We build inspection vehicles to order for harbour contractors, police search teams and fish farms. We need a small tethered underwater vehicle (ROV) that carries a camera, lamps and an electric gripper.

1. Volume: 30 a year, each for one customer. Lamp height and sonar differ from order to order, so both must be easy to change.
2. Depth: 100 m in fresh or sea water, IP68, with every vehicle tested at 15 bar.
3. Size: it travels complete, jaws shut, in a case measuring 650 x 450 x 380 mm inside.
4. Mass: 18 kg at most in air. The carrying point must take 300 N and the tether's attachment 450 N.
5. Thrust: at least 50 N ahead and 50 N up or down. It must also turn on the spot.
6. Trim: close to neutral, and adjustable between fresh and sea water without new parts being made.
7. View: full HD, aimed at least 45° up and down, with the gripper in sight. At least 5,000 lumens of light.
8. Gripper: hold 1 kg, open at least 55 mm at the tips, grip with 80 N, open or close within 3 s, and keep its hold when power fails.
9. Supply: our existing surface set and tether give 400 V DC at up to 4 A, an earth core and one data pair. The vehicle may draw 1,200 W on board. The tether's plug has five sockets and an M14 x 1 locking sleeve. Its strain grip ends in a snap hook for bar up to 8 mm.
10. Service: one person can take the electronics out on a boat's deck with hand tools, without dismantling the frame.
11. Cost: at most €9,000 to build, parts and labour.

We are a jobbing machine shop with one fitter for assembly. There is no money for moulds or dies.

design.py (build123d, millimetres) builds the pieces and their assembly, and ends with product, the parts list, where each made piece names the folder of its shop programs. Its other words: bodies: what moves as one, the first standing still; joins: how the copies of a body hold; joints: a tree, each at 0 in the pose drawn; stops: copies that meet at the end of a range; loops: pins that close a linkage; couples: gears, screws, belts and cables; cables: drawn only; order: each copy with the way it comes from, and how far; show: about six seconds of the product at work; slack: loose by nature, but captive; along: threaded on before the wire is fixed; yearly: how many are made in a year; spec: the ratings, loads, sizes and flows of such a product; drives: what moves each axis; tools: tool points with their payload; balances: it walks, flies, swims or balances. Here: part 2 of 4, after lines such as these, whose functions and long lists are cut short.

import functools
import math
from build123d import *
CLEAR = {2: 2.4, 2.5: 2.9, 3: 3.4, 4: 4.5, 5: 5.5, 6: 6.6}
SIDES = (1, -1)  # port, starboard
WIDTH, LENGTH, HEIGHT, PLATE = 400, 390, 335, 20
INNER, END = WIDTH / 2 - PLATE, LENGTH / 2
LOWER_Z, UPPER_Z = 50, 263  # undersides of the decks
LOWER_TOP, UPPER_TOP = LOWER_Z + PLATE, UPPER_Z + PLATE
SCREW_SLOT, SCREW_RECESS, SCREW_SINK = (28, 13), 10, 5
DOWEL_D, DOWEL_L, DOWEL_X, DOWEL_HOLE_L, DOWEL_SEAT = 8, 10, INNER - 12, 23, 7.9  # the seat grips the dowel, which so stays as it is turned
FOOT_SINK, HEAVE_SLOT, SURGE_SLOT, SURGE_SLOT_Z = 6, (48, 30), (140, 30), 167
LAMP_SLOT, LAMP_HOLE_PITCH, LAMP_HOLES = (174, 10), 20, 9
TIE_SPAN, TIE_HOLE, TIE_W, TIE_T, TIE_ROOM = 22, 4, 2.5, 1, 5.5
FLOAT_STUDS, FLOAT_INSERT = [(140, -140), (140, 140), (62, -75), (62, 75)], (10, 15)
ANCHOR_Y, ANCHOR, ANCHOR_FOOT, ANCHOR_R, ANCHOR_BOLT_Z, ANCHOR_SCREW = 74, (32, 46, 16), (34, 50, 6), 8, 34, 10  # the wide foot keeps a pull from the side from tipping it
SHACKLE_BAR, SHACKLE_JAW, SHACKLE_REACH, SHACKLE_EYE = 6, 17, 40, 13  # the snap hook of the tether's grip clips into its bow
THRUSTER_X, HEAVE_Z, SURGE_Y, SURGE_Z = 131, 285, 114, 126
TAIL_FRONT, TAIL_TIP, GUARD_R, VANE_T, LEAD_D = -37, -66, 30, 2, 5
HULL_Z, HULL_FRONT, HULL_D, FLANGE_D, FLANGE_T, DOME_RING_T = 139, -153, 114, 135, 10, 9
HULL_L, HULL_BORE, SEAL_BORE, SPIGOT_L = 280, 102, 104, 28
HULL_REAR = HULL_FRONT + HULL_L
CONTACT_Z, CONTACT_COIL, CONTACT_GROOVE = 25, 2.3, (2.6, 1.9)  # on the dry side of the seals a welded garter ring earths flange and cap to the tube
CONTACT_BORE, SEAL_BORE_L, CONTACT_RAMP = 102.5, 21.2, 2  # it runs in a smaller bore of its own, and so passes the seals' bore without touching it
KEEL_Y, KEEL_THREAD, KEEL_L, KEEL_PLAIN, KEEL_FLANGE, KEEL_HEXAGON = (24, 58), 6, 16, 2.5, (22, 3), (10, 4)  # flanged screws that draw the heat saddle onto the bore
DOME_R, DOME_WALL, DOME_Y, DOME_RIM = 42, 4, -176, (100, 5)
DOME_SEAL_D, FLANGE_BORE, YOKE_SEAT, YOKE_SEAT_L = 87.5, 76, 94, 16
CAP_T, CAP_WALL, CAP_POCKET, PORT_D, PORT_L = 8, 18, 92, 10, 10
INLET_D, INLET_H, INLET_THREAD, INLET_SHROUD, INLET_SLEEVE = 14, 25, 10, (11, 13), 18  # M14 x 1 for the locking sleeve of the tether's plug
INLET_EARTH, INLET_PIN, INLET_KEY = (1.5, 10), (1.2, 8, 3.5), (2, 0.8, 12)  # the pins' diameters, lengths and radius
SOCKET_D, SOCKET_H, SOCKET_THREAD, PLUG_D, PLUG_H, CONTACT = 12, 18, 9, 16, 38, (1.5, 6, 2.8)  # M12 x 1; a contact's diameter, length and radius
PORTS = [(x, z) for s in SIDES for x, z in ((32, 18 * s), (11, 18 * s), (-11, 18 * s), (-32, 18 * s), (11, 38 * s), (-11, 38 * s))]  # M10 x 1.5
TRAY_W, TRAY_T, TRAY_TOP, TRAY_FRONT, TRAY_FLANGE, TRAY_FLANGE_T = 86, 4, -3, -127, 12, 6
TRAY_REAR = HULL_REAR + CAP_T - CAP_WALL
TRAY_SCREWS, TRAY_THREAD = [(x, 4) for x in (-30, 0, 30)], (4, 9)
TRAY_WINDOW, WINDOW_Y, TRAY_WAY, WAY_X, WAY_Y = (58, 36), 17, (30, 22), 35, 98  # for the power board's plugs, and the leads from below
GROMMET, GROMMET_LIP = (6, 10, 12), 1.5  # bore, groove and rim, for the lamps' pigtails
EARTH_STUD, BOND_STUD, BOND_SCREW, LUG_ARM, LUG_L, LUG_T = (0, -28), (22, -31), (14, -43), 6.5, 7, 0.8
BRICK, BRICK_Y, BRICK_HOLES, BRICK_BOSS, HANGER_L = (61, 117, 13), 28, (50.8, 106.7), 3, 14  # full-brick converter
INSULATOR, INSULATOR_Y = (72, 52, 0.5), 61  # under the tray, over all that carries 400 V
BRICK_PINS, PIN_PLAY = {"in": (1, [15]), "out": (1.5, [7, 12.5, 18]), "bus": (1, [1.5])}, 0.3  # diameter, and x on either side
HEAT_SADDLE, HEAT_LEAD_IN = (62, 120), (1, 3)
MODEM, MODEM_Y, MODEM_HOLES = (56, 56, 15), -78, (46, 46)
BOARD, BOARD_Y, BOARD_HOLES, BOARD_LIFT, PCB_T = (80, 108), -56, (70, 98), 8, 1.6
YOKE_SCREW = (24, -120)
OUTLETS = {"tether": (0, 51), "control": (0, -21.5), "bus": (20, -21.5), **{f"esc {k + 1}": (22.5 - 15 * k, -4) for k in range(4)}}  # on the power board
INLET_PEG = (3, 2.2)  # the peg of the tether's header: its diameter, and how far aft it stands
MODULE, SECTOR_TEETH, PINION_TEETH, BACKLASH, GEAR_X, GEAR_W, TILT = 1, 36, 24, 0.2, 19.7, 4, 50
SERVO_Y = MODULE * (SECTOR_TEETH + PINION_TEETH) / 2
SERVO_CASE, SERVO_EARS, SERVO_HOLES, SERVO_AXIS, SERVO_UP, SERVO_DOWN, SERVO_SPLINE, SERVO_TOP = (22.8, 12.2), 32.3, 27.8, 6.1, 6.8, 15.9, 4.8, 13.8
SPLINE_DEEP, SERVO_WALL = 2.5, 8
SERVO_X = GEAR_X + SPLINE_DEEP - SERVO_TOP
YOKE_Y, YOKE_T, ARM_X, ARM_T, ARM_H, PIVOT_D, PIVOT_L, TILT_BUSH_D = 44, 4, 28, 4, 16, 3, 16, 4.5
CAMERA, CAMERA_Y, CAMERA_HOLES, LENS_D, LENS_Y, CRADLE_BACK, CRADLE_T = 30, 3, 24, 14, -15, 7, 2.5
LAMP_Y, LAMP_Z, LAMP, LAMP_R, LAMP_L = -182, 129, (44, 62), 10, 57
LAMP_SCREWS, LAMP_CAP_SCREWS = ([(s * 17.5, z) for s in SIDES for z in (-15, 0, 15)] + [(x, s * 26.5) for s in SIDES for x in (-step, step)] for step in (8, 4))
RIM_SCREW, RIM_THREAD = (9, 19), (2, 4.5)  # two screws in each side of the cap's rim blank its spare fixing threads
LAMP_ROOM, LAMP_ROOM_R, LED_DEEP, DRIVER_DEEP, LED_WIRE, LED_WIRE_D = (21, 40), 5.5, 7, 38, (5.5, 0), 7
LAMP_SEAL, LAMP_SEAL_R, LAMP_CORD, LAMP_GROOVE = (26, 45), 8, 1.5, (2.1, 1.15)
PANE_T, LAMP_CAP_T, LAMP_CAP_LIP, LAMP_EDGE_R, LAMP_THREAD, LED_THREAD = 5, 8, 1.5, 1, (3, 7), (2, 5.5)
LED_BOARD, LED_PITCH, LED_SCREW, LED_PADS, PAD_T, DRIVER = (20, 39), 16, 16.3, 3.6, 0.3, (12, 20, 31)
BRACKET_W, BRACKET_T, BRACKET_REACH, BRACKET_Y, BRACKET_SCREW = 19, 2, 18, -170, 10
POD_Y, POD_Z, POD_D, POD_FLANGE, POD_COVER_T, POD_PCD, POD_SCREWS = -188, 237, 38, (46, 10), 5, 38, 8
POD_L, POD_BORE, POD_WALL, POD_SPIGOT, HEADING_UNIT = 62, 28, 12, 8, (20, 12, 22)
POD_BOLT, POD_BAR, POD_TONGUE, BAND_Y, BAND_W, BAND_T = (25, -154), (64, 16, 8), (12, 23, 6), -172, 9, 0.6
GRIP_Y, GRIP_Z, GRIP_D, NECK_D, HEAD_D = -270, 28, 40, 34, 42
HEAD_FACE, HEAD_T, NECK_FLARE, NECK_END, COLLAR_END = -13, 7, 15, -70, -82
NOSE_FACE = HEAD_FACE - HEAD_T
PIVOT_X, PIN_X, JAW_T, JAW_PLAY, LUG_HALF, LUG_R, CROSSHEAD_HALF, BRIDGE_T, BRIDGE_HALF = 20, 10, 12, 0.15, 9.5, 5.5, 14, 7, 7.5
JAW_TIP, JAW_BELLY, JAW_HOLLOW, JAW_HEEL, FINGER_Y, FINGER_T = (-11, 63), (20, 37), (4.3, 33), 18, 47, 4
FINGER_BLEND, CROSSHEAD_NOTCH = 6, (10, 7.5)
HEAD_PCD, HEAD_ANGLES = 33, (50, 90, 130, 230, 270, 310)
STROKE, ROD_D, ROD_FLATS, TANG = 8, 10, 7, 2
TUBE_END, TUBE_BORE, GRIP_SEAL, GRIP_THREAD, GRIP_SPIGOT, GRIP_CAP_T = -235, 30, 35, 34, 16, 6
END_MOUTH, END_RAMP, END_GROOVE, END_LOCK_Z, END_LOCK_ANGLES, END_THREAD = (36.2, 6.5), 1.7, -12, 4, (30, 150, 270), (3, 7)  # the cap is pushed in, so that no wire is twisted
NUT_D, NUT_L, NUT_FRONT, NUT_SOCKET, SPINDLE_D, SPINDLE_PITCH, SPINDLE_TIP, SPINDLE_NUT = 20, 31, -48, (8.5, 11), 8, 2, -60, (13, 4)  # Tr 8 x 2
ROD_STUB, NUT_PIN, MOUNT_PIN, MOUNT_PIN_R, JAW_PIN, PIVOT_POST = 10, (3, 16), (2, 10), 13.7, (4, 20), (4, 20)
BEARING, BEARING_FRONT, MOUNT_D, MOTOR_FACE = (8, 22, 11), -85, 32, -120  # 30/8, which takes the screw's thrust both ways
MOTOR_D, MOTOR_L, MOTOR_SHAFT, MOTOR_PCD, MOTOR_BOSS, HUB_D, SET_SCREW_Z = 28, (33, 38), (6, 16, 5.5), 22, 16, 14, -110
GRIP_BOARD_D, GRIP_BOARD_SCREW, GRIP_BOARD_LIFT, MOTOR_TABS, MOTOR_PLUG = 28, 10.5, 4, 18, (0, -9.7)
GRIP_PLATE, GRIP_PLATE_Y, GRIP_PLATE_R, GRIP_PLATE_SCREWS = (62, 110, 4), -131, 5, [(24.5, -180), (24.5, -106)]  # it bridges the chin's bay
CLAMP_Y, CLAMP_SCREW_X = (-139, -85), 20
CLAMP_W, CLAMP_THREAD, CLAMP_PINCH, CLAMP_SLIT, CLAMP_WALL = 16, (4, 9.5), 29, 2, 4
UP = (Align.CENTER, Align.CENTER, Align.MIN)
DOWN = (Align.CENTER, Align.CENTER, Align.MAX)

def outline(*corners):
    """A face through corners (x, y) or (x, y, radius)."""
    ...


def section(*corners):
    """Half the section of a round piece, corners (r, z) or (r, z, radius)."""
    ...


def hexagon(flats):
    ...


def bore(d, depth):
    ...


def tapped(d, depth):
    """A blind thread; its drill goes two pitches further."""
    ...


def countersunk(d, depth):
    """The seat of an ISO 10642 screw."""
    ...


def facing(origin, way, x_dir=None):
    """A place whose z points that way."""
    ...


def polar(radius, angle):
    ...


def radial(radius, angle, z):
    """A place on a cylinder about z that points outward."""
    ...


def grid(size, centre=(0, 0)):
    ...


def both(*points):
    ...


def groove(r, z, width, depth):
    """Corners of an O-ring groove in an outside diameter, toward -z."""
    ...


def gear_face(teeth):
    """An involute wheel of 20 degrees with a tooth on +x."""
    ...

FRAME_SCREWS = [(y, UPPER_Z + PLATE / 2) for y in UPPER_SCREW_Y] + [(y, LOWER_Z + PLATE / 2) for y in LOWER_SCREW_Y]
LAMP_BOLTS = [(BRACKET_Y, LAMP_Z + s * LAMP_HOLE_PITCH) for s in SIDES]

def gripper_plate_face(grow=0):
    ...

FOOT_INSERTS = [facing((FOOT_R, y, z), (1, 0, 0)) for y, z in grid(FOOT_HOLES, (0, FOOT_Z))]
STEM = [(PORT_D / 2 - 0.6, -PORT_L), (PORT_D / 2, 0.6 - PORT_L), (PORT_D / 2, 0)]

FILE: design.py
def make_sonar_socket():
    """M10 wet-mate bulkhead connector with its blanking plug."""
    with BuildPart() as socket:
        extrude(hexagon(15), 7)
        revolve(section((3.5, -PORT_L), *STEM, (7.5, 0), (7.5, 24), (6.5, 25), (0, 25), (0, 0), (3.5, 0)), Axis.Z)
        with Locations((0, 0, 25)):
            Cone(7.5, 5, 14, align=UP)
    return socket.part


def inlet_contacts(mode, play=0):
    """The inlet's pins and key, which stand on the floor of its shroud."""
    (d, long, r), (wide, deep, high) = INLET_PIN, INLET_KEY
    with Locations((0, 0, INLET_H - INLET_SHROUD[1])):
        Cylinder(INLET_EARTH[0] / 2, INLET_EARTH[1] + play, align=UP, mode=mode)
        with PolarLocations(r, 4, 45):
            Cylinder(d / 2, long + play, align=UP, mode=mode)
        with Locations((0, INLET_SHROUD[0] / 2)):
            Box(wide + play, 2 * deep + play, high + play, align=UP, mode=mode)


def make_tether_socket():
    """The vehicle is the load, so the pins are here, in a keyed shroud too narrow for a finger; the earth pin mates first, and the plug's sleeve locks on the barrel's thread."""
    r, shroud, floor = INLET_D / 2, INLET_SHROUD[0] / 2, INLET_H - INLET_SHROUD[1]
    with BuildPart() as socket:
        extrude(hexagon(15), 7)
        revolve(section((3.5, -PORT_L), *STEM, (r, 0), (r, INLET_H - 0.6), (r - 0.6, INLET_H), (shroud, INLET_H), (shroud, floor), (0, floor), (0, 0), (3.5, 0)), Axis.Z)
        inlet_contacts(Mode.ADD)
    return socket.part


def make_tether_blank():
    """The dummy plug that stands in for the tether's while that is off, and locks as it does; its loose sleeve is drawn in one with it."""
    r, nose, sleeve, mouth, floor, back = INLET_D / 2, INLET_SHROUD[0] / 2 - 0.05, INLET_SLEEVE / 2, INLET_H - INLET_THREAD, INLET_H - INLET_SHROUD[1] + 0.2, INLET_H + 7
    with BuildPart() as plug:
        revolve(section((0, floor), (nose - 0.5, floor), (nose, floor + 0.5), (nose, INLET_H), (r, INLET_H), (r, mouth), (sleeve, mouth), (sleeve, back - 1), (sleeve - 1, back),
                        (nose, back), (nose, PLUG_H, 2), (0, PLUG_H)), Axis.Z)
        inlet_contacts(Mode.SUBTRACT, 0.2)
    return plug.part


def make_lead_socket(pins):
    """M10 wet-mate outlet with sunk contacts, a keyway and a thread for the plug's sleeve."""
    d, long, r = CONTACT
    with BuildPart() as socket:
        extrude(hexagon(15), 6)
        revolve(section((3.5, -PORT_L), *STEM, (SOCKET_D / 2, 0), (SOCKET_D / 2, SOCKET_H - 0.6), (SOCKET_D / 2 - 0.6, SOCKET_H), (0, SOCKET_H), (0, 0), (3.5, 0)), Axis.Z)
        with Locations((0, 0, SOCKET_H)):
            with PolarLocations(r, pins):
                bore(d, long + 1)
            with Locations((0, 0.6)):
                Box(1.2, 2.2, long + 1, align=DOWN, mode=Mode.SUBTRACT)
    return socket.part


def make_lead_plug(pins):
    """Moulded on its lead, and drawn as it sits on the socket; its loose sleeve is drawn in one with it."""
    d, long, r = CONTACT
    mouth, back = SOCKET_H - SOCKET_THREAD, SOCKET_H + 7
    with BuildPart() as plug:
        revolve(section((0, SOCKET_H), (SOCKET_D / 2, SOCKET_H), (SOCKET_D / 2, mouth), (PLUG_D / 2, mouth), (PLUG_D / 2, back - 1), (PLUG_D / 2 - 1, back), (5.5, back), (3.8, PLUG_H),
                        (LEAD_D / 2 + 0.1, PLUG_H), (LEAD_D / 2 + 0.1, back), (0, back)), Axis.Z)
        with Locations((0, 0, SOCKET_H)):
            with PolarLocations(r, pins):
                Cylinder(d / 2, long, align=DOWN)
            with Locations((0, 0.6)):
                Box(1, 2, long + 0.5, align=DOWN)  # key
    return plug.part


def make_port_plug(high, d):
    """M10 vent plug or pressure sensor."""
    with BuildPart() as plug:
        extrude(hexagon(14), 6)
        revolve(section((0, -PORT_L), *STEM, (d / 2, 0), (d / 2, high, 1), (2, high), (2, high - 2), (0, high - 2)), Axis.Z)
    return plug.part


# ---------------------------------------------------------------- Tray and electronics: vehicle's x and y, z from the hull's axis

BRICK_SCREWS, MODEM_SCREWS, BOARD_SCREWS = grid(BRICK_HOLES, (0, BRICK_Y)), grid(MODEM_HOLES, (0, MODEM_Y)), grid(BOARD_HOLES, (0, BOARD_Y))
REAR_SCREWS, HANGERS = BRICK_SCREWS[::2], BRICK_SCREWS[1::2]  # hung by its front end only, the converter follows the keel screws without strain, and they fix its gap to the tray
TRAY_LOW = TRAY_TOP - TRAY_T
POWER_TOP = TRAY_LOW - HANGER_L
HEAT_TOP = POWER_TOP - PCB_T - BRICK_BOSS - BRICK[2]
KEEL_THREADS = [(0, y - BRICK_Y) for y in KEEL_Y]
BOND_THREAD = facing((BOND_SCREW[0], HEAT_SADDLE[1] / 2, BOND_SCREW[1]), (0, 1, 0))


def brick_pins(use):
    """The input's pins stand aft, the others forward."""
    return both(*[(x, BRICK_HOLES[1] / 2 * (1 if use == "in" else -1)) for x in BRICK_PINS[use][1]])


def tray_slots():
    with BuildSketch() as slots:
        with Locations((0, WAY_Y)):
            RectangleRounded(*TRAY_WAY, 5)
        with Locations((0, WINDOW_Y)):
            RectangleRounded(*TRAY_WINDOW, 5)
    return slots.sketch


def make_tray():
    wall = TRAY_REAR - TRAY_FLANGE_T
    with BuildPart() as tray:
        extrude(Plane.YZ * outline((TRAY_FRONT, TRAY_LOW), (TRAY_REAR, TRAY_LOW), (TRAY_REAR, TRAY_FLANGE), (wall, TRAY_FLANGE), (wall, TRAY_TOP), (TRAY_FRONT, TRAY_TOP)), TRAY_W / 2, both=True)
        extrude(Pos(0, 0, TRAY_LOW) * tray_slots(), TRAY_T, mode=Mode.SUBTRACT)
        with Locations(*both((WAY_X, WAY_Y))):
            Hole(GROMMET[1] / 2)
        with Locations(*HANGERS, *MODEM_SCREWS):
            Hole(CLEAR[3] / 2)
        with Locations(*BOARD_SCREWS, *both(YOKE_SCREW)):
            Hole(3 / 2)
        with Locations(*[facing((x, TRAY_REAR, z), (0, 1, 0)) for x, z in TRAY_SCREWS]):
            bore(CLEAR[4], TRAY_FLANGE_T)
    return tray.part


def insulator_face():
    with BuildSketch() as face:
        RectangleRounded(*INSULATOR[:2], 3)
    return face.sketch


def make_insulator():
    with BuildPart() as sheet:
        extrude(insulator_face(), INSULATOR[2])
    return sheet.part


def heat_saddle_flank():
    """Radius and y of the face that lies in the hull's bore, with a lead-in at each end."""
    r, half, (drop, long) = HULL_BORE / 2, HEAT_SADDLE[1] / 2, HEAT_LEAD_IN
    return [(r - drop, -half), (r, long - half), (r, half - long), (r - drop, half)]


def make_heat_saddle():
    """Leads the converter's heat into the tube's wall; y is from the converter's middle."""
    half = HEAT_SADDLE[1] / 2
    with BuildPart() as saddle:
        revolve(outline((0, -half), *heat_saddle_flank(), (0, half)), Axis.Y)
        with Locations((0, 0, HEAT_TOP)):
            Box(*HEAT_SADDLE, HULL_BORE / 2, align=DOWN, mode=Mode.INTERSECT)
        with Locations(*grid(BRICK_HOLES)):
            Hole(3 / 2, HULL_BORE)
        with Locations(*KEEL_THREADS):
            Hole(KEEL_THREAD / 2, HULL_BORE)
        with Locations(BOND_THREAD):
            tapped(*TRAY_THREAD)
    return saddle.part


def make_converter():
    """Its baseplate lies on z = 0; the power board lies on its bosses, and is soldered to its pins."""
    with BuildPart() as brick:
        Box(*BRICK, align=UP)
        fillet(brick.edges().filter_by(Axis.Z), 1.5)
        with Locations(*grid(BRICK_HOLES)):
            Cylinder(3, BRICK[2] + BRICK_BOSS, align=UP)
            Hole(CLEAR[3] / 2)
        for use, (d, _) in BRICK_PINS.items():
            with Locations(*[(x, y, BRICK[2]) for x, y in brick_pins(use)]):
                Cylinder(d / 2, BRICK_BOSS + PCB_T + 1, align=UP)
    return brick.part


def make_module(size, holes=None):
    """A bought electronic unit that seats on z = 0, with M3 threads."""
    with BuildPart() as unit:
        Box(*size, align=UP)
        fillet(unit.edges().filter_by(Axis.Z), 1.5)
        if holes:
            with Locations(*[facing((x, y, 0), (0, 0, -1)) for x, y in grid(holes)]):
                bore(3, 7)
    return unit.part


def bare_board(size, holes):
    with BuildPart() as board:
        with BuildSketch():
            RectangleRounded(*size, 3)
            with Locations(*grid(holes)):
                Circle(1.6, mode=Mode.SUBTRACT)
        extrude(amount=PCB_T)
    return board.part


def make_power_board():
    with BuildPart() as board:
        add(bare_board(BRICK[:2], BRICK_HOLES))
        for use, (d, _) in BRICK_PINS.items():
            with Locations(*brick_pins(use)):
                Hole((d + PIN_PLAY) / 2)
        with Locations((0, OUTLETS["tether"][1] + INLET_PEG[1])):
            Hole(INLET_PEG[0] / 2)
    return board.part


def make_control_board():
    return bare_board(BOARD, BOARD_HOLES)


def make_earth_lug():
    """Ring terminal whose barrel is bent up square."""
    with BuildPart() as lug:
        with BuildSketch():
            Circle(4)
            Rectangle(3.6, LUG_ARM + 1.8, align=(Align.CENTER, Align.MIN))
        extrude(amount=LUG_T)
        Hole(4.3 / 2)
        with Locations((0, LUG_ARM)):
            Cylinder(1.7, LUG_L, align=UP)
    return lug.part


def make_standoff():
    """M3 male-female spacer."""
    with BuildPart() as spacer:
        extrude(hexagon(5.5), BOARD_LIFT)
        Cylinder(1.5, 5, align=DOWN)
        with Locations((0, 0, BOARD_LIFT)):
            bore(3, 6)
    return spacer.part


# ---------------------------------------------------------------- Camera tilt: vehicle's axes, from the dome's centre

SERVO_MID = SERVO_AXIS - SERVO_CASE[0] / 2
SERVO_SCREWS = [SERVO_MID + s * SERVO_HOLES / 2 for s in SIDES]
CHEEK_X, TRUNNION_X, SMALL_PILOT = CAMERA / 2 + 0.7, ARM_X - 1.2, 1.7


def make_camera_yoke():
    rear, shelf = YOKE_Y + YOKE_T, YOKE_SCREW[1] - DOME_Y
    with BuildPart() as yoke:
        with BuildSketch(Plane.XZ.offset(-YOKE_Y)):
            Circle(YOKE_SEAT / 2 - 0.3)
            with Locations((0, 27), (0, -33)):
                SlotOverall(40, 14, mode=Mode.SUBTRACT)  # ways for the leads
        extrude(amount=-YOKE_T)
        chamfer(yoke.edges().filter_by(GeomType.CIRCLE).group_by(SortBy.RADIUS)[-1].sort_by(Axis.Y)[0], 1)
        for x in (ARM_X, -ARM_X - ARM_T):
            extrude(Plane.YZ.offset(x) * outline((-ARM_H / 2, -ARM_H / 2, 7), (YOKE_Y, -ARM_H / 2 - 4), (YOKE_Y, ARM_H), (-ARM_H / 2, ARM_H / 2, 7)), ARM_T)
        extrude(Plane.YZ.offset(SERVO_X) * outline((SERVO_Y - 5, -23.5, 2), (YOKE_Y, -23.5), (YOKE_Y, 13), (SERVO_Y - 5, 13, 2)), -SERVO_WALL)
        with Locations((SERVO_X, SERVO_Y, SERVO_MID)):
            Box(2 * SERVO_WALL, SERVO_CASE[1] + 0.5, SERVO_CASE[0] + 0.5, mode=Mode.SUBTRACT)
        with Locations(*[facing((SERVO_X, SERVO_Y, z), (1, 0, 0)) for z in SERVO_SCREWS]):
            bore(SMALL_PILOT, SERVO_WALL)
        with Locations(facing((ARM_X + ARM_T, 0, 0), (1, 0, 0))):
            bore(TILT_BUSH_D - 0.08, 2 * (ARM_X + ARM_T))  # seats of the bushes, printed small and drilled to size
        with Locations(*[facing((ARM_X + ARM_T, SERVO_Y, z), (1, 0, 0)) for z in (0, SERVO_SCREWS[0])]):
            bore(4.5, ARM_T)  # ways for the driver
        extrude(Plane.XY.offset(TRAY_TOP) * outline((-30, rear), (30, rear), (30, shelf + 5, 3), (-30, shelf + 5, 3)), 4)
        with Locations(*[(x, shelf, TRAY_TOP + 4) for x, _ in both(YOKE_SCREW)]):
            bore(CLEAR[3], 4)
    return yoke.part


def make_camera_cradle():
    back, side = CRADLE_BACK + CRADLE_T, GEAR_X + GEAR_W
    with BuildSketch() as sector:
        add(gear_face(SECTOR_TEETH))
        add(outline((0, -8), (4, -8), polar(30, -65), (40, 0), polar(30, 65), (4, 8), (0, 8)), mode=Mode.INTERSECT)
        Circle(8)
    with BuildPart() as cradle:
        with Locations((0, CRADLE_BACK + CRADLE_T / 2, 0)):
            Box(2 * CHEEK_X + 6, CRADLE_T, CAMERA)
            Box(14, CRADLE_T, 14, mode=Mode.SUBTRACT)  # for the camera's plug
        cheek = outline((-6, -6, 5), (back, -12), (back, 12), (-6, 6, 5))
        extrude(Plane.YZ.offset(CHEEK_X) * cheek, GEAR_X - CHEEK_X)
        extrude(Plane.YZ.offset(-CHEEK_X) * cheek, CHEEK_X - side)
        extrude(Plane.YZ.offset(GEAR_X) * sector.sketch, GEAR_W)
        Cylinder(4, 2 * TRUNNION_X, rotation=(0, 90, 0))
        Box(2 * CHEEK_X, 10, 10, mode=Mode.SUBTRACT)
        with Locations(*[facing((x, CAMERA_Y, z), (0, -1, 0)) for x, z in grid((CAMERA_HOLES, CAMERA_HOLES))]):
            Cylinder(2.5, CRADLE_BACK - CAMERA_Y, align=DOWN)
            bore(SMALL_PILOT, back)
        with Locations(facing((ARM_X, 0, 0), (1, 0, 0))):
            bore(PIVOT_D + 0.1, 2 * ARM_X)  # the pivot pins are bonded in
    return cradle.part


def make_tilt_pinion():
    with BuildPart() as pinion:
        extrude(gear_face(PINION_TEETH), GEAR_W)
        Cylinder((SERVO_SPLINE - 0.1) / 2, SPLINE_DEEP, align=UP, mode=Mode.SUBTRACT)  # pressed on the servo's spline
        Hole(CLEAR[2] / 2)
    return pinion.part


def make_camera():
    """Board camera with an M12 lens; z is its line of sight."""
    with BuildPart() as camera:
        Box(CAMERA, CAMERA, PCB_T, align=UP)
        with Locations(*grid((CAMERA_HOLES, CAMERA_HOLES))):
            Hole(1.2)
        Box(16, 16, 7, align=UP)
        Box(10, 10, 4, align=DOWN)
        front = CAMERA_Y - LENS_Y
        revolve(section((0, 0), (6, 0), (6, front - 5), (LENS_D / 2, front - 5), (LENS_D / 2, front), (5, front), (3.5, front - 1.2), (0, front - 0.6)), Axis.Z)
    return camera.part


def make_servo_case():
    with BuildPart() as case:
        with Locations((SERVO_MID, 0, -SERVO_DOWN)):
            Box(*SERVO_CASE, SERVO_UP + SERVO_DOWN, align=UP)
        with Locations((SERVO_MID, 0, 0)):
            Box(SERVO_EARS, SERVO_CASE[1], 2.5, align=UP)
        with Locations(*[(x, 0) for x in SERVO_SCREWS]):
            Hole(1.15)
        with Locations((0, 0, SERVO_UP)):
            Cylinder(5.8, 4, align=UP)
        with Locations((0, 0, SERVO_UP + 4)):
            bore(SERVO_SPLINE + 0.1, 2)
    return case.part


def make_servo_output():
    with BuildPart() as output:
        with Locations((0, 0, SERVO_TOP)):
            Cylinder(SERVO_SPLINE / 2, 5, align=DOWN)
            bore(2, 4.5)
    return output.part


# ---------------------------------------------------------------- Lamps

BRACKET_HALF, BRACKET_Z, BRACKET_WEB = LAMP[1] / 2, LAMP_Y - BRACKET_Y, INNER - THRUSTER_X
BRACKET_HOLES = [facing((x, s * BRACKET_HALF, BRACKET_Z), (0, s, 0)) for s in SIDES for x in (-BRACKET_SCREW, BRACKET_SCREW)]
RIM_X, RIM_Y = (side / 2 + LAMP_CAP_LIP for side in LAMP)
RIM_HOLES = [place for a in SIDES for b in SIDES for place in (facing((a * RIM_SCREW[0], b * RIM_Y, LAMP_CAP_T / 2), (0, b, 0)), facing((a * RIM_X, b * RIM_SCREW[1], LAMP_CAP_T / 2), (a, 0, 0)))]
LED_SCREWS, LAMP_PILOT_PLAY = [(0, s * LED_SCREW) for s in SIDES], 0.2


def lamp_face(grow=0):
    with BuildSketch() as face:
        RectangleRounded(LAMP[0] + 2 * grow, LAMP[1] + 2 * grow, LAMP_R + grow)
    return face.sketch


def lamp_room(grow=0):
    with BuildSketch() as room:
        RectangleRounded(LAMP_ROOM[0] + 2 * grow, LAMP_ROOM[1] + 2 * grow, LAMP_ROOM_R + grow)
    return room.sketch


def lamp_groove():
    wide = LAMP_GROOVE[0]
    with BuildSketch() as ring:
        RectangleRounded(LAMP_SEAL[0] + wide, LAMP_SEAL[1] + wide, LAMP_SEAL_R + wide / 2)
        RectangleRounded(LAMP_SEAL[0] - wide, LAMP_SEAL[1] - wide, LAMP_SEAL_R - wide / 2, mode=Mode.SUBTRACT)
    return ring.sketch


def make_lamp_body():
    with BuildPart() as body:
        extrude(lamp_face(), -LAMP_L)
        for end, deep, screws in ((Location(), LED_DEEP, LAMP_SCREWS), (facing((0, 0, -LAMP_L), (0, 0, -1)), DRIVER_DEEP, LAMP_CAP_SCREWS)):
            extrude(end * lamp_room(), -deep, mode=Mode.SUBTRACT)
            extrude(end * lamp_groove(), -LAMP_GROOVE[1], mode=Mode.SUBTRACT)
            with Locations(*[end * Pos(x, y) for x, y in screws]):
                tapped(*LAMP_THREAD)
        with Locations(LED_WIRE):
            Hole(LED_WIRE_D / 2)
        with Locations(*[(x, y, -LED_DEEP) for x, y in LED_SCREWS]):
            tapped(*LED_THREAD)
        with Locations(*BRACKET_HOLES):
            tapped(*LAMP_THREAD)
    return body.part


def make_lamp_window():
    with BuildPart() as pane:
        extrude(lamp_face(), PANE_T)
        fillet(pane.edges().group_by(Axis.Z)[-1], LAMP_EDGE_R)
        with Locations(*LAMP_SCREWS):
            Hole(CLEAR[3] / 2)
    return pane.part


def make_lamp_cap():
    with BuildPart() as cap:
        extrude(lamp_face(LAMP_CAP_LIP), LAMP_CAP_T)
        fillet(cap.edges().group_by(Axis.Z)[-1], LAMP_EDGE_R)
        extrude(lamp_room(-LAMP_PILOT_PLAY), LAMP_CAP_T - PORT_L)  # a pilot, which makes up the port's length
        with Locations(*LAMP_CAP_SCREWS):
            Hole(CLEAR[3] / 2)
        with Locations(*RIM_HOLES):
            tapped(*RIM_THREAD)
        Hole(PORT_D / 2)
    return cap.part


def make_lamp_bracket():
    """A U round the lamp; its web lies on the side plate at +x."""
    web, out, t = BRACKET_WEB, BRACKET_HALF + BRACKET_T, BRACKET_T
    with BuildPart() as bracket:
        extrude(outline((-BRACKET_REACH, -out), (web, -out, 2 * t), (web, out, 2 * t), (-BRACKET_REACH, out), (-BRACKET_REACH, BRACKET_HALF),
                        (web - t, BRACKET_HALF, t), (web - t, -BRACKET_HALF, t), (-BRACKET_REACH, -BRACKET_HALF)), BRACKET_W / 2, both=True)
        with Locations(*[facing((x, out, 0), (0, 1, 0)) for x in (-BRACKET_SCREW, BRACKET_SCREW)]):
            bore(CLEAR[3], 2 * out)
        with Locations(*[facing((web, s * LAMP_HOLE_PITCH, 0), (1, 0, 0)) for s in SIDES]):
            bore(CLEAR[4], t)
    return bracket.part


def make_lamp_seal():
    with BuildPart() as seal:
        with BuildSketch(mode=Mode.PRIVATE) as path:
            RectangleRounded(*LAMP_SEAL, LAMP_SEAL_R)
        with BuildSketch(Plane.XZ):
            with Locations((LAMP_SEAL[0] / 2, 0)):
                Circle(LAMP_CORD / 2)
        sweep(path=path.sketch.wire())
    return seal.part


def led_board_face():
    with BuildSketch() as face:
        RectangleRounded(*LED_BOARD, LAMP_ROOM_R)
        with Locations(*LED_SCREWS):
            Circle(1.1, mode=Mode.SUBTRACT)
    return face.sketch


def make_led_board():
    with BuildPart() as board:
        extrude(led_board_face(), PCB_T)
    return board.part


def make_thermal_pad():
    with BuildPart() as pad:
        extrude(led_board_face(), PAD_T)
        with Locations(LED_WIRE):
            Hole(LED_WIRE_D / 2)
    return pad.part


def make_emitter():
    with BuildPart() as led:
        Box(7, 7, 1, align=UP)
        with Locations((0, 0, 1)):
            Sphere(3.2, arc_size1=0, align=UP)
    return led.part


# ---------------------------------------------------------------- Sensor pod

POD_BOLTS = [polar(POD_PCD / 2, 360 * k / POD_SCREWS) for k in range(POD_SCREWS)]
POD_GROOVE, POD_THREAD = (-4, 2.1, 1.15), (3, 6)


def make_pod_body():
    r, rim, inner = POD_D / 2, POD_FLANGE[0] / 2, POD_BORE / 2
    with BuildPart() as body:
        revolve(section((inner + 0.6, 0), (rim - 0.3, 0), (rim, -0.3), (rim, 0.5 - POD_FLANGE[1]), (rim - 0.5, -POD_FLANGE[1]), (r, -POD_FLANGE[1]), (r, 1 - POD_L), (r - 1, -POD_L),
                        (0, -POD_L), (0, POD_WALL - POD_L), (inner, POD_WALL - POD_L), (inner, -1.5)), Axis.Z)
        Hole(PORT_D / 2)
        with Locations(*POD_BOLTS):
            tapped(*POD_THREAD)
    return body.part


def make_pod_cover():
    rim, r = POD_FLANGE[0] / 2, POD_BORE / 2 - 0.05
    with BuildPart() as cover:
        revolve(section((0, POD_COVER_T), (rim - 0.8, POD_COVER_T), (rim, POD_COVER_T - 0.8), (rim, 0.3), (rim - 0.3, 0), (r, 0), *groove(r, *POD_GROOVE),
                        (r, 0.8 - POD_SPIGOT), (r - 0.5, -POD_SPIGOT), (0, -POD_SPIGOT)), Axis.Z)
        with Locations(*POD_BOLTS):
            Hole(CLEAR[3] / 2)
    return cover.part


def make_pod_bracket():
    """A bar under the deck, and a tongue for the band; y is up from the pod's axis."""
    top = UPPER_Z - POD_Z
    with BuildPart() as bracket:
        with Locations((0, top - POD_BAR[2] / 2, 0)):
            Box(POD_BAR[0], POD_BAR[2], POD_BAR[1])
        fillet(bracket.edges().filter_by(Axis.Y), 2)
        with Locations((0, POD_D / 2 - 2, -POD_BAR[1] / 2)):
            Box(POD_TONGUE[0], POD_TONGUE[2] + 2, POD_TONGUE[1] + POD_BAR[1] / 2, align=(Align.CENTER, Align.MIN, Align.MIN))
        Hole(POD_D / 2)
        with Locations(*[facing((s * POD_BOLT[0], top, 0), (0, 1, 0)) for s in SIDES]):
            bore(CLEAR[4], POD_BAR[2])
    return bracket.part


def make_hose_clamp():
    r, (x, y) = POD_D / 2, (POD_TONGUE[0] / 2, POD_D / 2 + POD_TONGUE[2])
    leaves = math.degrees(math.atan2(y, x) - math.acos(r / math.hypot(x, y)))
    with BuildPart() as clamp:
        for grow, mode in ((BAND_T, Mode.ADD), (0, Mode.SUBTRACT)):
            with BuildSketch():
                with BuildLine():
                    ThreePointArc(polar(r + grow, leaves), (0, -r - grow), polar(r + grow, 180 - leaves))
                    Polyline(polar(r + grow, 180 - leaves), (-x - grow / 2, y + grow), (x + grow / 2, y + grow), polar(r + grow, leaves))
                make_face()
            extrude(amount=BAND_W / 2, both=True, mode=mode)
        with Locations(Rot(0, 0, leaves) * facing((r + 4.8, 7, 0), (0, 1, 0))):
            Cylinder(4.4, 18)  # worm housing
    return clamp.part


# ---------------------------------------------------------------- Gripper

HEAD_SCREWS = [polar(HEAD_PCD / 2, a) for a in HEAD_ANGLES]
MOTOR_SCREWS = [polar(MOTOR_PCD / 2, 45 + 90 * k) for k in range(4)]
TUBE_FRONT, SPIGOT_END = COLLAR_END - 0.2, COLLAR_END - GRIP_SPIGOT
BEARING_REAR = BEARING_FRONT - BEARING[2]
NUT_STOP = NUT_FRONT + STROKE
GRIP_GROOVE, SEAL_L, RELIEF_L = (-4, 2.7, 1.55), 7, 2
JAW_SWING = math.degrees(math.atan(STROKE / (PIVOT_X - PIN_X)))
JAW_SLOT = (PIVOT_X - PIN_X) / math.cos(math.radians(JAW_SWING)) - (PIVOT_X - PIN_X) + 0.4
MOTOR_SINK, SOCKET_DEEP, HEAD_THREAD, ROD_THREAD, BOARD_THREAD = 8, 14.5, (3, 6), (4, 9), (2.5, 6)
LUG_PLAY, LUG_EDGE_R, HEAD_FORK, HEAD_BUSH, PIVOT_BORE = 0.1, 5, -LUG_R - 1.5, (12, 18, 1), 4.1  # the bush's body, flange and flange's thickness
CROSSHEAD_TOP, CROSSHEAD_R, NUT_PIN_Z = 4.5, 4, NUT_FRONT - ROD_STUB / 2
MOUNT_PIN_AT = facing((0, MOUNT_PIN_R, SPIGOT_END), (0, 0, -1))
HEAD_PIVOTS, CROSSHEAD_PINS = ([facing((s * x, LUG_HALF, 0), (0, 1, 0)) for s in SIDES] for x in (PIVOT_X, PIN_X))
BOARD_THREADS = [facing((s * GRIP_BOARD_SCREW, 0, -GRIP_SPIGOT), (0, 0, -1)) for s in SIDES]
END_HOLES = [radial(GRIP_D / 2, a, TUBE_END + END_LOCK_Z) for a in END_LOCK_ANGLES]
END_THREADS = [radial(END_MOUTH[0] / 2 - 0.05, -a, -END_LOCK_Z) for a in END_LOCK_ANGLES]
KEY_WAY, KEY_WAY_AT, SET_SCREW_AT = (5, 10), radial(MOUNT_D / 2, 0, SET_SCREW_Z), radial(HUB_D / 2, 0, SET_SCREW_Z)


def grip_spigot(z):
    """Corners behind a shoulder at z: seal land, thread relief and M34 x 1."""
    land, r = GRIP_SEAL / 2 - 0.05, GRIP_THREAD / 2
    return [(land, z), *groove(land, z + GRIP_GROOVE[0], *GRIP_GROOVE[1:]), (land, z - SEAL_L), (r - 0.8, z - SEAL_L), (r - 0.8, z - SEAL_L - RELIEF_L),
            (r, z - SEAL_L - RELIEF_L), (r, z - GRIP_SPIGOT + 0.7), (r - 0.7, z - GRIP_SPIGOT)]

def make_gripper_tube():
    r, seal, thread, (wide, long) = GRIP_D / 2, GRIP_SEAL / 2, GRIP_THREAD / 2, END_MOUTH
    front = [(r, -0.3), (r - 0.3, 0), (seal + 0.5, 0), (seal, -1.2), (seal, -SEAL_L - 0.5), (thread, -SEAL_L - 1), (thread, 0.5 - GRIP_SPIGOT),
             (thread + 0.2, 0.5 - GRIP_SPIGOT), (thread + 0.2, -GRIP_SPIGOT - 2.5), (MOUNT_D / 2, -GRIP_SPIGOT - 2.5)]
    rear = [(TUBE_BORE / 2, GRIP_SPIGOT + 1), (seal, GRIP_SPIGOT + 1), (seal, long + END_RAMP), (wide / 2, long), (wide / 2, 0.8), (wide / 2 + 0.4, 0), (r - 0.3, 0), (r, 0.3)]
    with BuildPart() as tube:
        revolve(section(*[(x, TUBE_FRONT + z) for x, z in front], (MOUNT_D / 2, MOTOR_FACE), (TUBE_BORE / 2, MOTOR_FACE), *[(x, TUBE_END + z) for x, z in rear]), Axis.Z)
        with Locations(*END_HOLES):
            bore(CLEAR[3], 4)
    return tube.part


def make_gripper_nose():
    head, neck, r, rod, gland = HEAD_D / 2, NECK_D / 2, GRIP_D / 2, ROD_D / 2 + 0.05, ROD_D / 2 + 1.6
    with BuildPart() as nose:
        revolve(section((gland + 0.3, NOSE_FACE), (head - 0.3, NOSE_FACE), (head, NOSE_FACE - 0.3), (head, NOSE_FACE - 7), (neck, NOSE_FACE - NECK_FLARE), (neck, NECK_END), (r, NECK_END - 4),
                        (r, COLLAR_END + 0.3), (r - 0.3, COLLAR_END), *grip_spigot(COLLAR_END), (BEARING[1] / 2 + 0.5, SPIGOT_END), (BEARING[1] / 2, SPIGOT_END + 0.5),
                        (BEARING[1] / 2, BEARING_FRONT), (NUT_D / 2, BEARING_FRONT), (NUT_D / 2, NUT_STOP), (rod, NUT_STOP), (rod, NOSE_FACE - 2.7), (gland, NOSE_FACE - 2.7), (gland, NOSE_FACE - 0.3)), Axis.Z)
        with Locations(*[(x, y, NOSE_FACE) for x, y in HEAD_SCREWS]):
            tapped(*HEAD_THREAD)
        with Locations(MOUNT_PIN_AT):
            bore(MOUNT_PIN[0], MOUNT_PIN[1] / 2 + 1)
    return nose.part


def make_gripper_cap():
    """The spigot points to -z, so this piece faces aft."""
    r, pilot, land, ramp = GRIP_D / 2, END_MOUTH[0] / 2 - 0.05, GRIP_SEAL / 2 - 0.05, 0.3 - END_MOUTH[1]
    with BuildPart() as cap:
        revolve(section((0, GRIP_CAP_T), (r - 1, GRIP_CAP_T), (r, GRIP_CAP_T - 1), (r, 0.3), (r - 0.3, 0), (pilot, 0), (pilot, ramp), (land, ramp - END_RAMP),
                        *groove(land, END_GROOVE, *GRIP_GROOVE[1:]), (land, 0.8 - GRIP_SPIGOT), (land - 0.5, -GRIP_SPIGOT), (0, -GRIP_SPIGOT)), Axis.Z)
        Hole(PORT_D / 2)
        with Locations(*BOARD_THREADS):
            tapped(*BOARD_THREAD)
        with Locations(*END_THREADS):
            tapped(*END_THREAD)
    return cap.part


def make_motor_mount():
    r, lip = MOUNT_D / 2 - 0.04, BEARING[1] / 2 - 0.05
    with BuildPart() as mount:
        revolve(section((9.5, BEARING_REAR), (lip, BEARING_REAR), (lip, SPIGOT_END - 0.1), (r - 0.4, SPIGOT_END - 0.1), (r, SPIGOT_END - 0.5), (r, MOTOR_FACE + 0.5), (r - 0.5, MOTOR_FACE),
                        (MOTOR_BOSS / 2 + 0.05, MOTOR_FACE), (MOTOR_BOSS / 2 + 0.05, BEARING_REAR - MOTOR_SINK), (9.5, BEARING_REAR - MOTOR_SINK)), Axis.Z)
        with Locations(*[(x, y, BEARING_REAR) for x, y in MOTOR_SCREWS]):
            bore(6, MOTOR_SINK)
            Hole(CLEAR[3] / 2)
        with Locations((0, MOUNT_PIN_R, SPIGOT_END)):
            bore(MOUNT_PIN[0] + 0.2, MOUNT_PIN[1] / 2 + 1)  # the pin takes the motor's torque
        with Locations(KEY_WAY_AT):
            bore(*KEY_WAY)  # way for the set screw's key
    return mount.part


def make_spindle():
    """Lead screw with a hub for the motor's shaft; its trapezoidal thread is drawn plain."""
    r, hub, rear = SPINDLE_D / 2, HUB_D / 2, MOTOR_FACE + 3
    with BuildPart() as spindle:
        revolve(section((0, SPINDLE_TIP), (r - 0.8, SPINDLE_TIP), (r, SPINDLE_TIP - 0.8), (r, BEARING_REAR), (5.7, BEARING_REAR), (5.7, BEARING_REAR - 2), (hub, BEARING_REAR - 3.3),
                        (hub, rear + 0.4), (hub - 0.4, rear), (0, rear)), Axis.Z)
        with Locations(facing((0, 0, rear), (0, 0, -1))):
            bore(MOTOR_SHAFT[0] + 0.02, SOCKET_DEEP)
        with Locations(SET_SCREW_AT):
            bore(4, hub)
    return spindle.part


def make_spindle_nut():
    with BuildPart() as nut:
        extrude(hexagon(SPINDLE_NUT[0]), SPINDLE_NUT[1])
        Hole(SPINDLE_D / 2)
    return nut.part


def make_drive_nut():
    """A cross pin takes its pull and its torque into the rod."""
    r = NUT_D / 2 - 0.04
    with BuildPart() as nut:
        revolve(section((SPINDLE_D / 2, NUT_FRONT), (r - 1, NUT_FRONT), (r, NUT_FRONT - 1), (r, NUT_FRONT - NUT_L + 0.5), (r - 0.5, NUT_FRONT - NUT_L), (SPINDLE_D / 2, NUT_FRONT - NUT_L)), Axis.Z)
        with Locations((0, 0, NUT_FRONT)):
            bore(*NUT_SOCKET)
        with Locations(radial(NUT_D / 2, 0, NUT_PIN_Z)):
            bore(NUT_PIN[0], NUT_D)
    return nut.part


def make_push_rod():
    r, stub, front = ROD_D / 2, NUT_SOCKET[0] / 2 - 0.02, HEAD_FACE + TANG
    with BuildPart() as rod:
        revolve(section((0, front), (r - 0.5, front), (r, front - 1), (r, NUT_FRONT), (stub, NUT_FRONT),
                        (stub, NUT_FRONT - ROD_STUB + 0.5), (stub - 0.5, NUT_FRONT - ROD_STUB), (0, NUT_FRONT - ROD_STUB)), Axis.Z)
        with Locations(radial(r, 0, NUT_PIN_Z)):
            bore(NUT_PIN[0], ROD_D)
        with Locations(*[(0, s * (ROD_FLATS / 2 + 2), front) for s in SIDES]):
            Box(ROD_D, 4, TANG + 0.5, align=DOWN, mode=Mode.SUBTRACT)  # flats key it to the crosshead
        with Locations((0, 0, front)):
            tapped(*ROD_THREAD)
    return rod.part


def head_face():
    with BuildSketch() as face:
        Circle(HEAD_D / 2)
        Rectangle(2 * (PIVOT_X + LUG_R), 2 * LUG_HALF)
        fillet([v for v in face.vertices() if abs(abs(v.Y) - LUG_HALF) < 0.01 and abs(v.X) < PIVOT_X], 4.5)
    return face.sketch


def make_gripper_head():
    inner, outer = CROSSHEAD_HALF + LUG_PLAY, PIVOT_X + LUG_R
    with BuildPart() as head:
        extrude(Pos(0, 0, NOSE_FACE) * head_face(), HEAD_T)
        for s in SIDES:
            extrude(section((s * inner, HEAD_FACE), (s * outer, HEAD_FACE), (s * outer, LUG_R, LUG_EDGE_R), (s * inner, LUG_R, LUG_EDGE_R)), LUG_HALF, both=True)
        with Locations((0, 0, HEAD_FORK)):
            Box(4 * PIVOT_X, JAW_T + 2 * JAW_PLAY, 20, align=UP, mode=Mode.SUBTRACT)
        with Locations(*HEAD_PIVOTS):
            bore(PIVOT_BORE, 2 * LUG_HALF)
        with Locations(*[(x, y, HEAD_FACE) for x, y in HEAD_SCREWS]):
            bore(CLEAR[3], HEAD_T)
        with Locations(facing((0, 0, NOSE_FACE), (0, 0, -1))):
            bore(HEAD_BUSH[0], HEAD_T)  # seat of the guide bush
            bore(HEAD_BUSH[1] + 0.4, HEAD_BUSH[2])
    return head.part


def heel_room():
    """Room for the jaws' heels at both ends of the crosshead's bridge."""
    with BuildSketch() as room:
        with Locations(*both((BRIDGE_HALF + CROSSHEAD_HALF / 2, 0))):
            RectangleRounded(CROSSHEAD_HALF, JAW_T + 2 * JAW_PLAY, 2.7)
    return room.sketch


def make_crosshead():
    with BuildPart() as block:
        extrude(section((-CROSSHEAD_HALF, HEAD_FACE), (CROSSHEAD_HALF, HEAD_FACE), (CROSSHEAD_HALF, CROSSHEAD_TOP, CROSSHEAD_R), (-CROSSHEAD_HALF, CROSSHEAD_TOP, CROSSHEAD_R)), LUG_HALF, both=True)
        with BuildSketch(Plane.XZ):
            with Locations((0, CROSSHEAD_TOP)):
                SlotOverall(2 * CROSSHEAD_NOTCH[1], CROSSHEAD_NOTCH[0], rotation=90)
        extrude(amount=LUG_HALF, both=True, mode=Mode.SUBTRACT)  # between the ears of the two pins
        with Locations((0, 0, HEAD_FACE + BRIDGE_T)):
            Box(2 * CROSSHEAD_HALF, JAW_T + 2 * JAW_PLAY, 20, align=UP, mode=Mode.SUBTRACT)
            countersunk(4, BRIDGE_T)
        extrude(Pos(0, 0, HEAD_FACE) * heel_room(), BRIDGE_T, mode=Mode.SUBTRACT)
        with Locations((0, 0, HEAD_FACE)):
            Box(2 * CROSSHEAD_HALF, ROD_FLATS + 0.1, TANG, align=UP, mode=Mode.SUBTRACT)
        with Locations(*CROSSHEAD_PINS):
            bore(JAW_PIN[0], 2 * LUG_HALF)
    return block.part


def jaw_face():
    """A jaw from above: x outward from the gripper's axis, y forward from the pivot."""
    x, y = JAW_TIP
    boss = LUG_R - 0.5
    with BuildSketch() as face:
        with BuildLine():
            Polyline((0.05, JAW_HEEL), (0.05, 3), (5, -boss), (PIVOT_X, -boss))
            ThreePointArc((PIVOT_X, -boss), (PIVOT_X + boss * 0.7071, -boss * 0.7071), (PIVOT_X + boss, 0))
            ThreePointArc((PIVOT_X + boss, 0), JAW_BELLY, (x + 0.8, y + 1))
            Line((x + 0.8, y + 1), (x - 0.6, y - 0.8))
            ThreePointArc((x - 0.6, y - 0.8), JAW_HOLLOW, (0.05, JAW_HEEL))
        make_face()
        fillet([v for v in face.vertices() if v.Y > y - 2], 0.8)
    return face.sketch


def jaw_slot():
    with BuildSketch() as slot:
        with Locations((PIN_X + 0.2 - JAW_SLOT / 2, 0)):
            SlotCenterToCenter(JAW_SLOT, 4.1)
    return slot.sketch


def jaw_blank():
    with BuildPart() as jaw:
        extrude(jaw_face(), JAW_T / 2, both=True)
        extrude(jaw_slot(), JAW_T, both=True, mode=Mode.SUBTRACT)
        with Locations((PIVOT_X, 0)):
            Hole(4.1 / 2)
    return jaw.part


def make_fork_jaw():
    with BuildPart() as jaw:
        add(jaw_blank())
        with Locations((0, FINGER_Y + 15, 0)):
            Box(60, 30, FINGER_T + 1, mode=Mode.SUBTRACT)
    return jaw.part


def make_finger_jaw():
    with BuildPart() as jaw:
        add(jaw_blank())
        with Locations(*[(0, FINGER_Y + 15, s * (FINGER_T + JAW_T) / 2) for s in SIDES]):
            Box(60, 30, JAW_T, mode=Mode.SUBTRACT)
        with Locations(*[(0, FINGER_Y, s * (FINGER_T / 2 + FINGER_BLEND)) for s in SIDES]):
            Cylinder(FINGER_BLEND, 60, rotation=(0, 90, 0), mode=Mode.SUBTRACT)  # blends the finger into the jaw
    return jaw.part


CLAMP_TOP, CLAMP_EAR, CLAMP_SEAT = LOWER_Z - GRIP_Z, CLAMP_PINCH + 6, -12
CLAMP_THREADS, CLAMP_PINCH_AT = [facing((s * CLAMP_SCREW_X, CLAMP_TOP, 0), (0, 1, 0)) for s in SIDES], facing((CLAMP_PINCH, CLAMP_SEAT, 0), (0, -1, 0))
CLAMP_SCREWS = both(*[(CLAMP_SCREW_X, y) for y in CLAMP_Y])


def clamp_face():
    r = GRIP_D / 2 + CLAMP_WALL
    return outline((-r - 1, CLAMP_TOP), (-r - 1, -9, 4), (-10, -r, 4), (10, -r, 4), (r - 2, CLAMP_SEAT, 5), (CLAMP_EAR, CLAMP_SEAT, 2), (CLAMP_EAR, CLAMP_TOP))


def make_gripper_clamp():
    with BuildPart() as clamp:
        extrude(clamp_face(), CLAMP_W / 2, both=True)
        Hole(GRIP_D / 2)
        Box(2 * CLAMP_EAR, CLAMP_SLIT, CLAMP_W, align=(Align.MIN, Align.CENTER, Align.CENTER), mode=Mode.SUBTRACT)
        with Locations(*CLAMP_THREADS):
            tapped(*CLAMP_THREAD)
        with Locations(CLAMP_PINCH_AT):
            bore(CLEAR[5], -CLAMP_SEAT)
            bore(5, CLAMP_TOP - CLAMP_SEAT)
    return clamp.part


def make_gripper_plate():
    with BuildPart() as plate:
        extrude(gripper_plate_face(), GRIP_PLATE[2])
        with Locations(*both(*GRIP_PLATE_SCREWS)):
            Hole(CLEAR[5] / 2)
        with Locations(*[(x, y, GRIP_PLATE[2]) for x, y in CLAMP_SCREWS]):
            countersunk(CLAMP_THREAD[0], GRIP_PLATE[2])
    return plate.part


def make_gripper_board():
    with BuildPart() as board:
        Cylinder(GRIP_BOARD_D / 2, PCB_T, align=UP)
        with Locations(*both((GRIP_BOARD_SCREW, 0))):
            Hole(1.35)
    return board.part


def make_gear_motor():
    with BuildPart() as motor:
        Cylinder(MOTOR_D / 2, MOTOR_L[0], align=DOWN)
        Cylinder(MOTOR_D / 2 - 0.15, sum(MOTOR_L), align=DOWN)
        Cylinder(MOTOR_BOSS / 2, 2, align=UP)
        with Locations(*[(0, s * MOTOR_TABS / 2, -sum(MOTOR_L)) for s in SIDES]):
            Box(2.5, 0.5, 6, align=DOWN)  # terminals
        with Locations(*MOTOR_SCREWS):
            bore(3, 5)
        Cylinder(MOTOR_SHAFT[0] / 2 + 0.05, 10, mode=Mode.SUBTRACT)
    return motor.part


def make_gear_motor_shaft():
    d, long, flat = MOTOR_SHAFT
    with BuildPart() as shaft:
        with Locations((0, 0, -5)):
            Cylinder(d / 2, long + 5, align=UP)
        with Locations((flat, 0, long)):
            Box(d, d, 12, align=DOWN, mode=Mode.SUBTRACT)
    return shaft.part


# ---------------------------------------------------------------- Standard parts

HEADS = {"ISO4762": {2: (3.8, 2), 2.5: (4.5, 2.5), 3: (5.5, 3), 4: (7, 4), 5: (8.5, 5), 6: (10, 6)}, "ISO7380": {3: (5.7, 1.65)}, "TAPPING": {2.2: (4.2, 1.8), 2.9: (5.5, 2.4)}}
WASHERS = {3: (3.2, 7, 0.5), 4: (4.3, 9, 0.8), 5: (5.3, 10, 1), 6: (6.4, 18, 1.6)}  # M6 is the large kind, ISO 7093
LOCK_WASHER, ANODE_WASHER = (4.3, 8, 0.5), (6.4, 11, 0.7)  # DIN 6798
LOCK_NUTS = {4: (7, 3.2, 5), 5: (8, 4.7, 6.2), 6: (10, 5.2, 7)}  # ISO 10511


@functools.cache
def make_screw(standard, d, long):
    """The face that bears lies on z = 0, and the shank points to -z."""
    tip = [(0, -long), (0.38 * d, -long), (d / 2, 0.12 * d - long)] if standard != "TAPPING" else [(0, -long), (0.1 * d, -long), (d / 2, 0.8 * d - long)]
    if standard == "ISO10642":
        head, top = [(d / 2, -0.62 * d), (1.12 * d, 0)], 0
    elif standard == "ISO4026":
        head, top = [(d / 2, 0)], 0
    else:
        wide, top = HEADS[standard][d]
        crown = [(wide / 2, 0.9 * top), (0.45 * wide, top)] if standard == "ISO4762" else [(wide / 2, 0.65 * top, 0.4 * top), (0.3 * wide, top)] if standard != "ISO7380" else [(wide / 2, 0.25), (0.4 * wide, 1.1, 1.5), (0.27 * wide, top)]
        head = [(d / 2, 0), (wide / 2, 0), *crown]
    with BuildPart() as screw:
        revolve(section(*tip, *head, (0, top)), Axis.Z)
        with BuildSketch(Plane.XY.offset(top)):
            if standard == "TAPPING":
                Rectangle(d, 0.22 * d)
                Rectangle(0.22 * d, d)
            else:
                RegularPolygon({"ISO4762": 0.4, "ISO4026": 0.25}.get(standard, 0.32) * d, 6, major_radius=False)
        extrude(amount=-0.42 * d, mode=Mode.SUBTRACT)
    return screw.part


@functools.cache
def make_hexagon_bolt(long):
    """ISO 4017 M5, threaded to its head."""
    with BuildPart() as bolt:
        extrude(hexagon(8), 3.5)
        revolve(section((0, -long), (1.9, -long), (2.5, 0.6 - long), (2.5, 0), (0, 0)), Axis.Z)
    return bolt.part


@functools.cache
def make_lock_nut(d):
    flats, thick, high = LOCK_NUTS[d]
    with BuildPart() as nut:
        extrude(hexagon(flats), thick)
        Cylinder(0.47 * flats, high, align=UP)
        Hole(d / 2)
    return nut.part


@functools.cache
def make_sleeve(inner, outer, long):
    """A washer, spacer, insert or bearing ring that stands on z = 0."""
    with BuildPart() as sleeve:
        Cylinder(outer / 2, long, align=UP)
        Hole(inner / 2)
    return sleeve.part


@functools.cache
def make_pin(d, long):
    with BuildPart() as pin:
        Cylinder(d / 2, long, align=UP)
        chamfer(pin.edges().filter_by(GeomType.CIRCLE), d / 10)
    return pin.part


@functools.cache
def make_spring_pin(d, long):
    """ISO 8752 as fitted, about its middle; the slit looks to +x."""
    with BuildPart() as pin:
        Cylinder(d / 2, long)
        chamfer(pin.edges().filter_by(GeomType.CIRCLE), d / 10)
        Hole(0.3 * d)
        Box(d, 0.12 * d, long, align=(Align.MIN, Align.CENTER, Align.CENTER), mode=Mode.SUBTRACT)
    return pin.part


def make_pivot_post():
    """A binding post: its head bears on z = 0, and its plain barrel is tapped M3."""
    d, long = PIVOT_POST
    with BuildPart() as post:
        revolve(section((0, -long), (d / 2 - 0.01, -long), (d / 2 - 0.01, 0), (4, 0), (4, 1.4, 0.8), (2.4, 2.2), (0, 2.2)), Axis.Z)
        extrude(Pos(0, 0, 2.2) * hexagon(2.5), -1.7, mode=Mode.SUBTRACT)
        with Locations(facing((0, 0, -long), (0, 0, -1))):
            bore(3, long / 2)
    return post.part


@functools.cache
def make_o_ring(inner, cord):
    with BuildPart() as ring:
        Torus((inner + cord) / 2, cord / 2)
    return ring.part


def make_grommet():
    """The tray's top lies on z = 0."""
    (inner, neck, rim), top, low = (d / 2 for d in GROMMET), GROMMET_LIP, -TRAY_T - GROMMET_LIP
    with BuildPart() as grommet:
        revolve(section((inner, top, 1), (rim, top, 1), (rim, 0), (neck, 0), (neck, -TRAY_T), (rim, -TRAY_T), (rim, low, 1), (inner, low, 1)), Axis.Z)
    return grommet.part


def make_contact_ring():
    """A canted coil, welded to a ring and stretched onto its groove's floor; it is drawn without its turns."""
    with BuildPart() as ring:
        Torus((CONTACT_BORE - CONTACT_GROOVE[1]) / 2, CONTACT_COIL / 2)
    return ring.part


@functools.cache
def make_bush(inner, outer, long, flange, thick):
    """The flange seats on z = 0."""
    with BuildPart() as bush:
        Cylinder(flange / 2, thick, align=UP)
        Cylinder(outer / 2, long - thick, align=DOWN)
        Hole(inner / 2 + 0.03)
    return bush.part


def make_bearing_outer():
    _, d, wide = BEARING
    with BuildPart() as ring:
        revolve(section((6.4, 0.3), (9, 0.3), (9, 0), (d / 2, 0), (d / 2, wide), (9, wide), (9, wide - 0.3), (6.4, wide - 0.3)), Axis.Z)
    return ring.part


def make_float_insert():
    with BuildPart() as insert:
        Cylinder(FLOAT_INSERT[0] / 2, FLOAT_INSERT[1], align=UP)
        Cylinder(5 / 2, FLOAT_INSERT[1] - 2, align=UP, mode=Mode.SUBTRACT)
    return insert.part


def make_cross_dowel():
    with BuildPart() as barrel:
        Cylinder(DOWEL_D / 2, DOWEL_L)
        Cylinder(2, 2 * DOWEL_D, rotation=(0, 90, 0), mode=Mode.SUBTRACT)
        with Locations((0, 0, DOWEL_L / 2)):
            Box(DOWEL_D, 1.2, 2.4, mode=Mode.SUBTRACT)
    return barrel.part


def make_cable_tie():
    """Drawn shut round the deck, whose top is z = 0, and a lead beneath it."""
    low = -PLATE - TIE_ROOM
    with BuildPart() as tie:
        for grow, mode in ((TIE_T, Mode.ADD), (0, Mode.SUBTRACT)):
            half = TIE_SPAN / 2 + grow
            extrude(Plane.YZ * outline((-half, grow, 0.1 + grow), (-half, low - grow, 3 + grow), (half, low - grow, 3 + grow), (half, grow, 0.1 + grow)), TIE_W / 2, both=True, mode=mode)
        with Locations((0, 5, low - 0.5)):
            Box(4.5, 4.5, 3.5, align=DOWN)
    return tie.part


# ---------------------------------------------------------------- Places

AHEAD, AFT, RISE, SINK, TO_PORT, TO_STARBOARD = (0, -1, 0), (0, 1, 0), (0, 0, 1), (0, 0, -1), (1, 0, 0), (-1, 0, 0)
OVER = Rot(180, 0, 0)
THRUSTERS = [facing((s * THRUSTER_X, y, z), way, (s, 0, 0)) for y, z, way in ((0, HEAVE_Z, RISE), (SURGE_Y, SURGE_Z, AHEAD)) for s in SIDES]
THRUSTER_NAMES = ["port heave", "starboard heave", "port surge", "starboard surge"]
LAMPS = [facing((s * THRUSTER_X, LAMP_Y, LAMP_Z), AHEAD, (s, 0, 0)) for s in SIDES]
LAMP_BACK, LED_SEAT = Pos(0, 0, -LAMP_L) * OVER, Pos(0, 0, PAD_T - LED_DEEP)
HULL = facing((0, HULL_FRONT, HULL_Z), AHEAD)
STERN = facing((0, HULL_REAR, HULL_Z), AFT, TO_STARBOARD)
TRAY = Pos(0, 0, HULL_Z)
POWER = TRAY * Pos(0, BRICK_Y)
EARTHS = [*[TRAY * facing((x, TRAY_REAR, z), AHEAD) * Rot(0, 0, turn) for (x, z), turn in ((EARTH_STUD, -120), (BOND_STUD, 0))], POWER * BOND_THREAD * Rot(0, 0, -135)]
SHACKLE_FALL = math.degrees(math.asin((ANCHOR_BOLT_Z - SHACKLE_BAR / 2) / SHACKLE_REACH))  # its bow lies on the deck
SHACKLE, SHACKLE_HALF = Pos(0, ANCHOR_Y, UPPER_TOP + ANCHOR_BOLT_Z), SHACKLE_JAW / 2 + SHACKLE_BAR + 1
EYE = Pos(0, DOME_Y, HULL_Z)
SERVO = EYE * facing((SERVO_X, SERVO_Y, 0), TO_PORT, RISE)
PINION = EYE * facing((GEAR_X, SERVO_Y, 0), TO_PORT) * Rot(0, 0, 180 / PINION_TEETH)
CAMERA_AT = EYE * facing((0, CAMERA_Y, 0), AHEAD)
POD = facing((0, POD_Y, POD_Z), AHEAD)
GRIP = facing((0, GRIP_Y, GRIP_Z), AHEAD)
GRIP_STERN = GRIP * Pos(0, 0, TUBE_END) * OVER
GRIP_BOARD = GRIP_STERN * Pos(0, 0, -GRIP_SPIGOT - GRIP_BOARD_LIFT) * OVER
PIVOTS = [Pos(s * PIVOT_X, GRIP_Y, GRIP_Z + LUG_HALF) for s in SIDES]
CLAMPS = [facing((0, y, GRIP_Z), AFT, TO_STARBOARD) for y in CLAMP_Y]
PORT_USE = dict(zip(("port surge", "pod", "sonar", "starboard surge", "port heave", "starboard heave", "port lamp", "depth", "vent", "starboard lamp", "gripper", "tether"), PORTS))
OUTLET_KINDS = {"Thruster": (3, THRUSTER_NAMES), "Lead": (4, ["port lamp", "starboard lamp", "gripper"]), "Pod": (6, ["pod"])}  # pins and uses
FRAME_SEATS, LAMP_SEATS = ([facing((s * (WIDTH / 2 - SCREW_SINK), y, z), (s, 0, 0)) for s in SIDES for y, z in row] for row in (FRAME_SCREWS, LAMP_BOLTS))
FOOT_SEATS = [t * at * Pos(0, 0, PLATE - FOOT_SINK) for t in THRUSTERS for at in FOOT_INSERTS]
FLOAT_SEATS = [Pos(x, y, UPPER_Z) * OVER for x, y in both(*FLOAT_STUDS)]
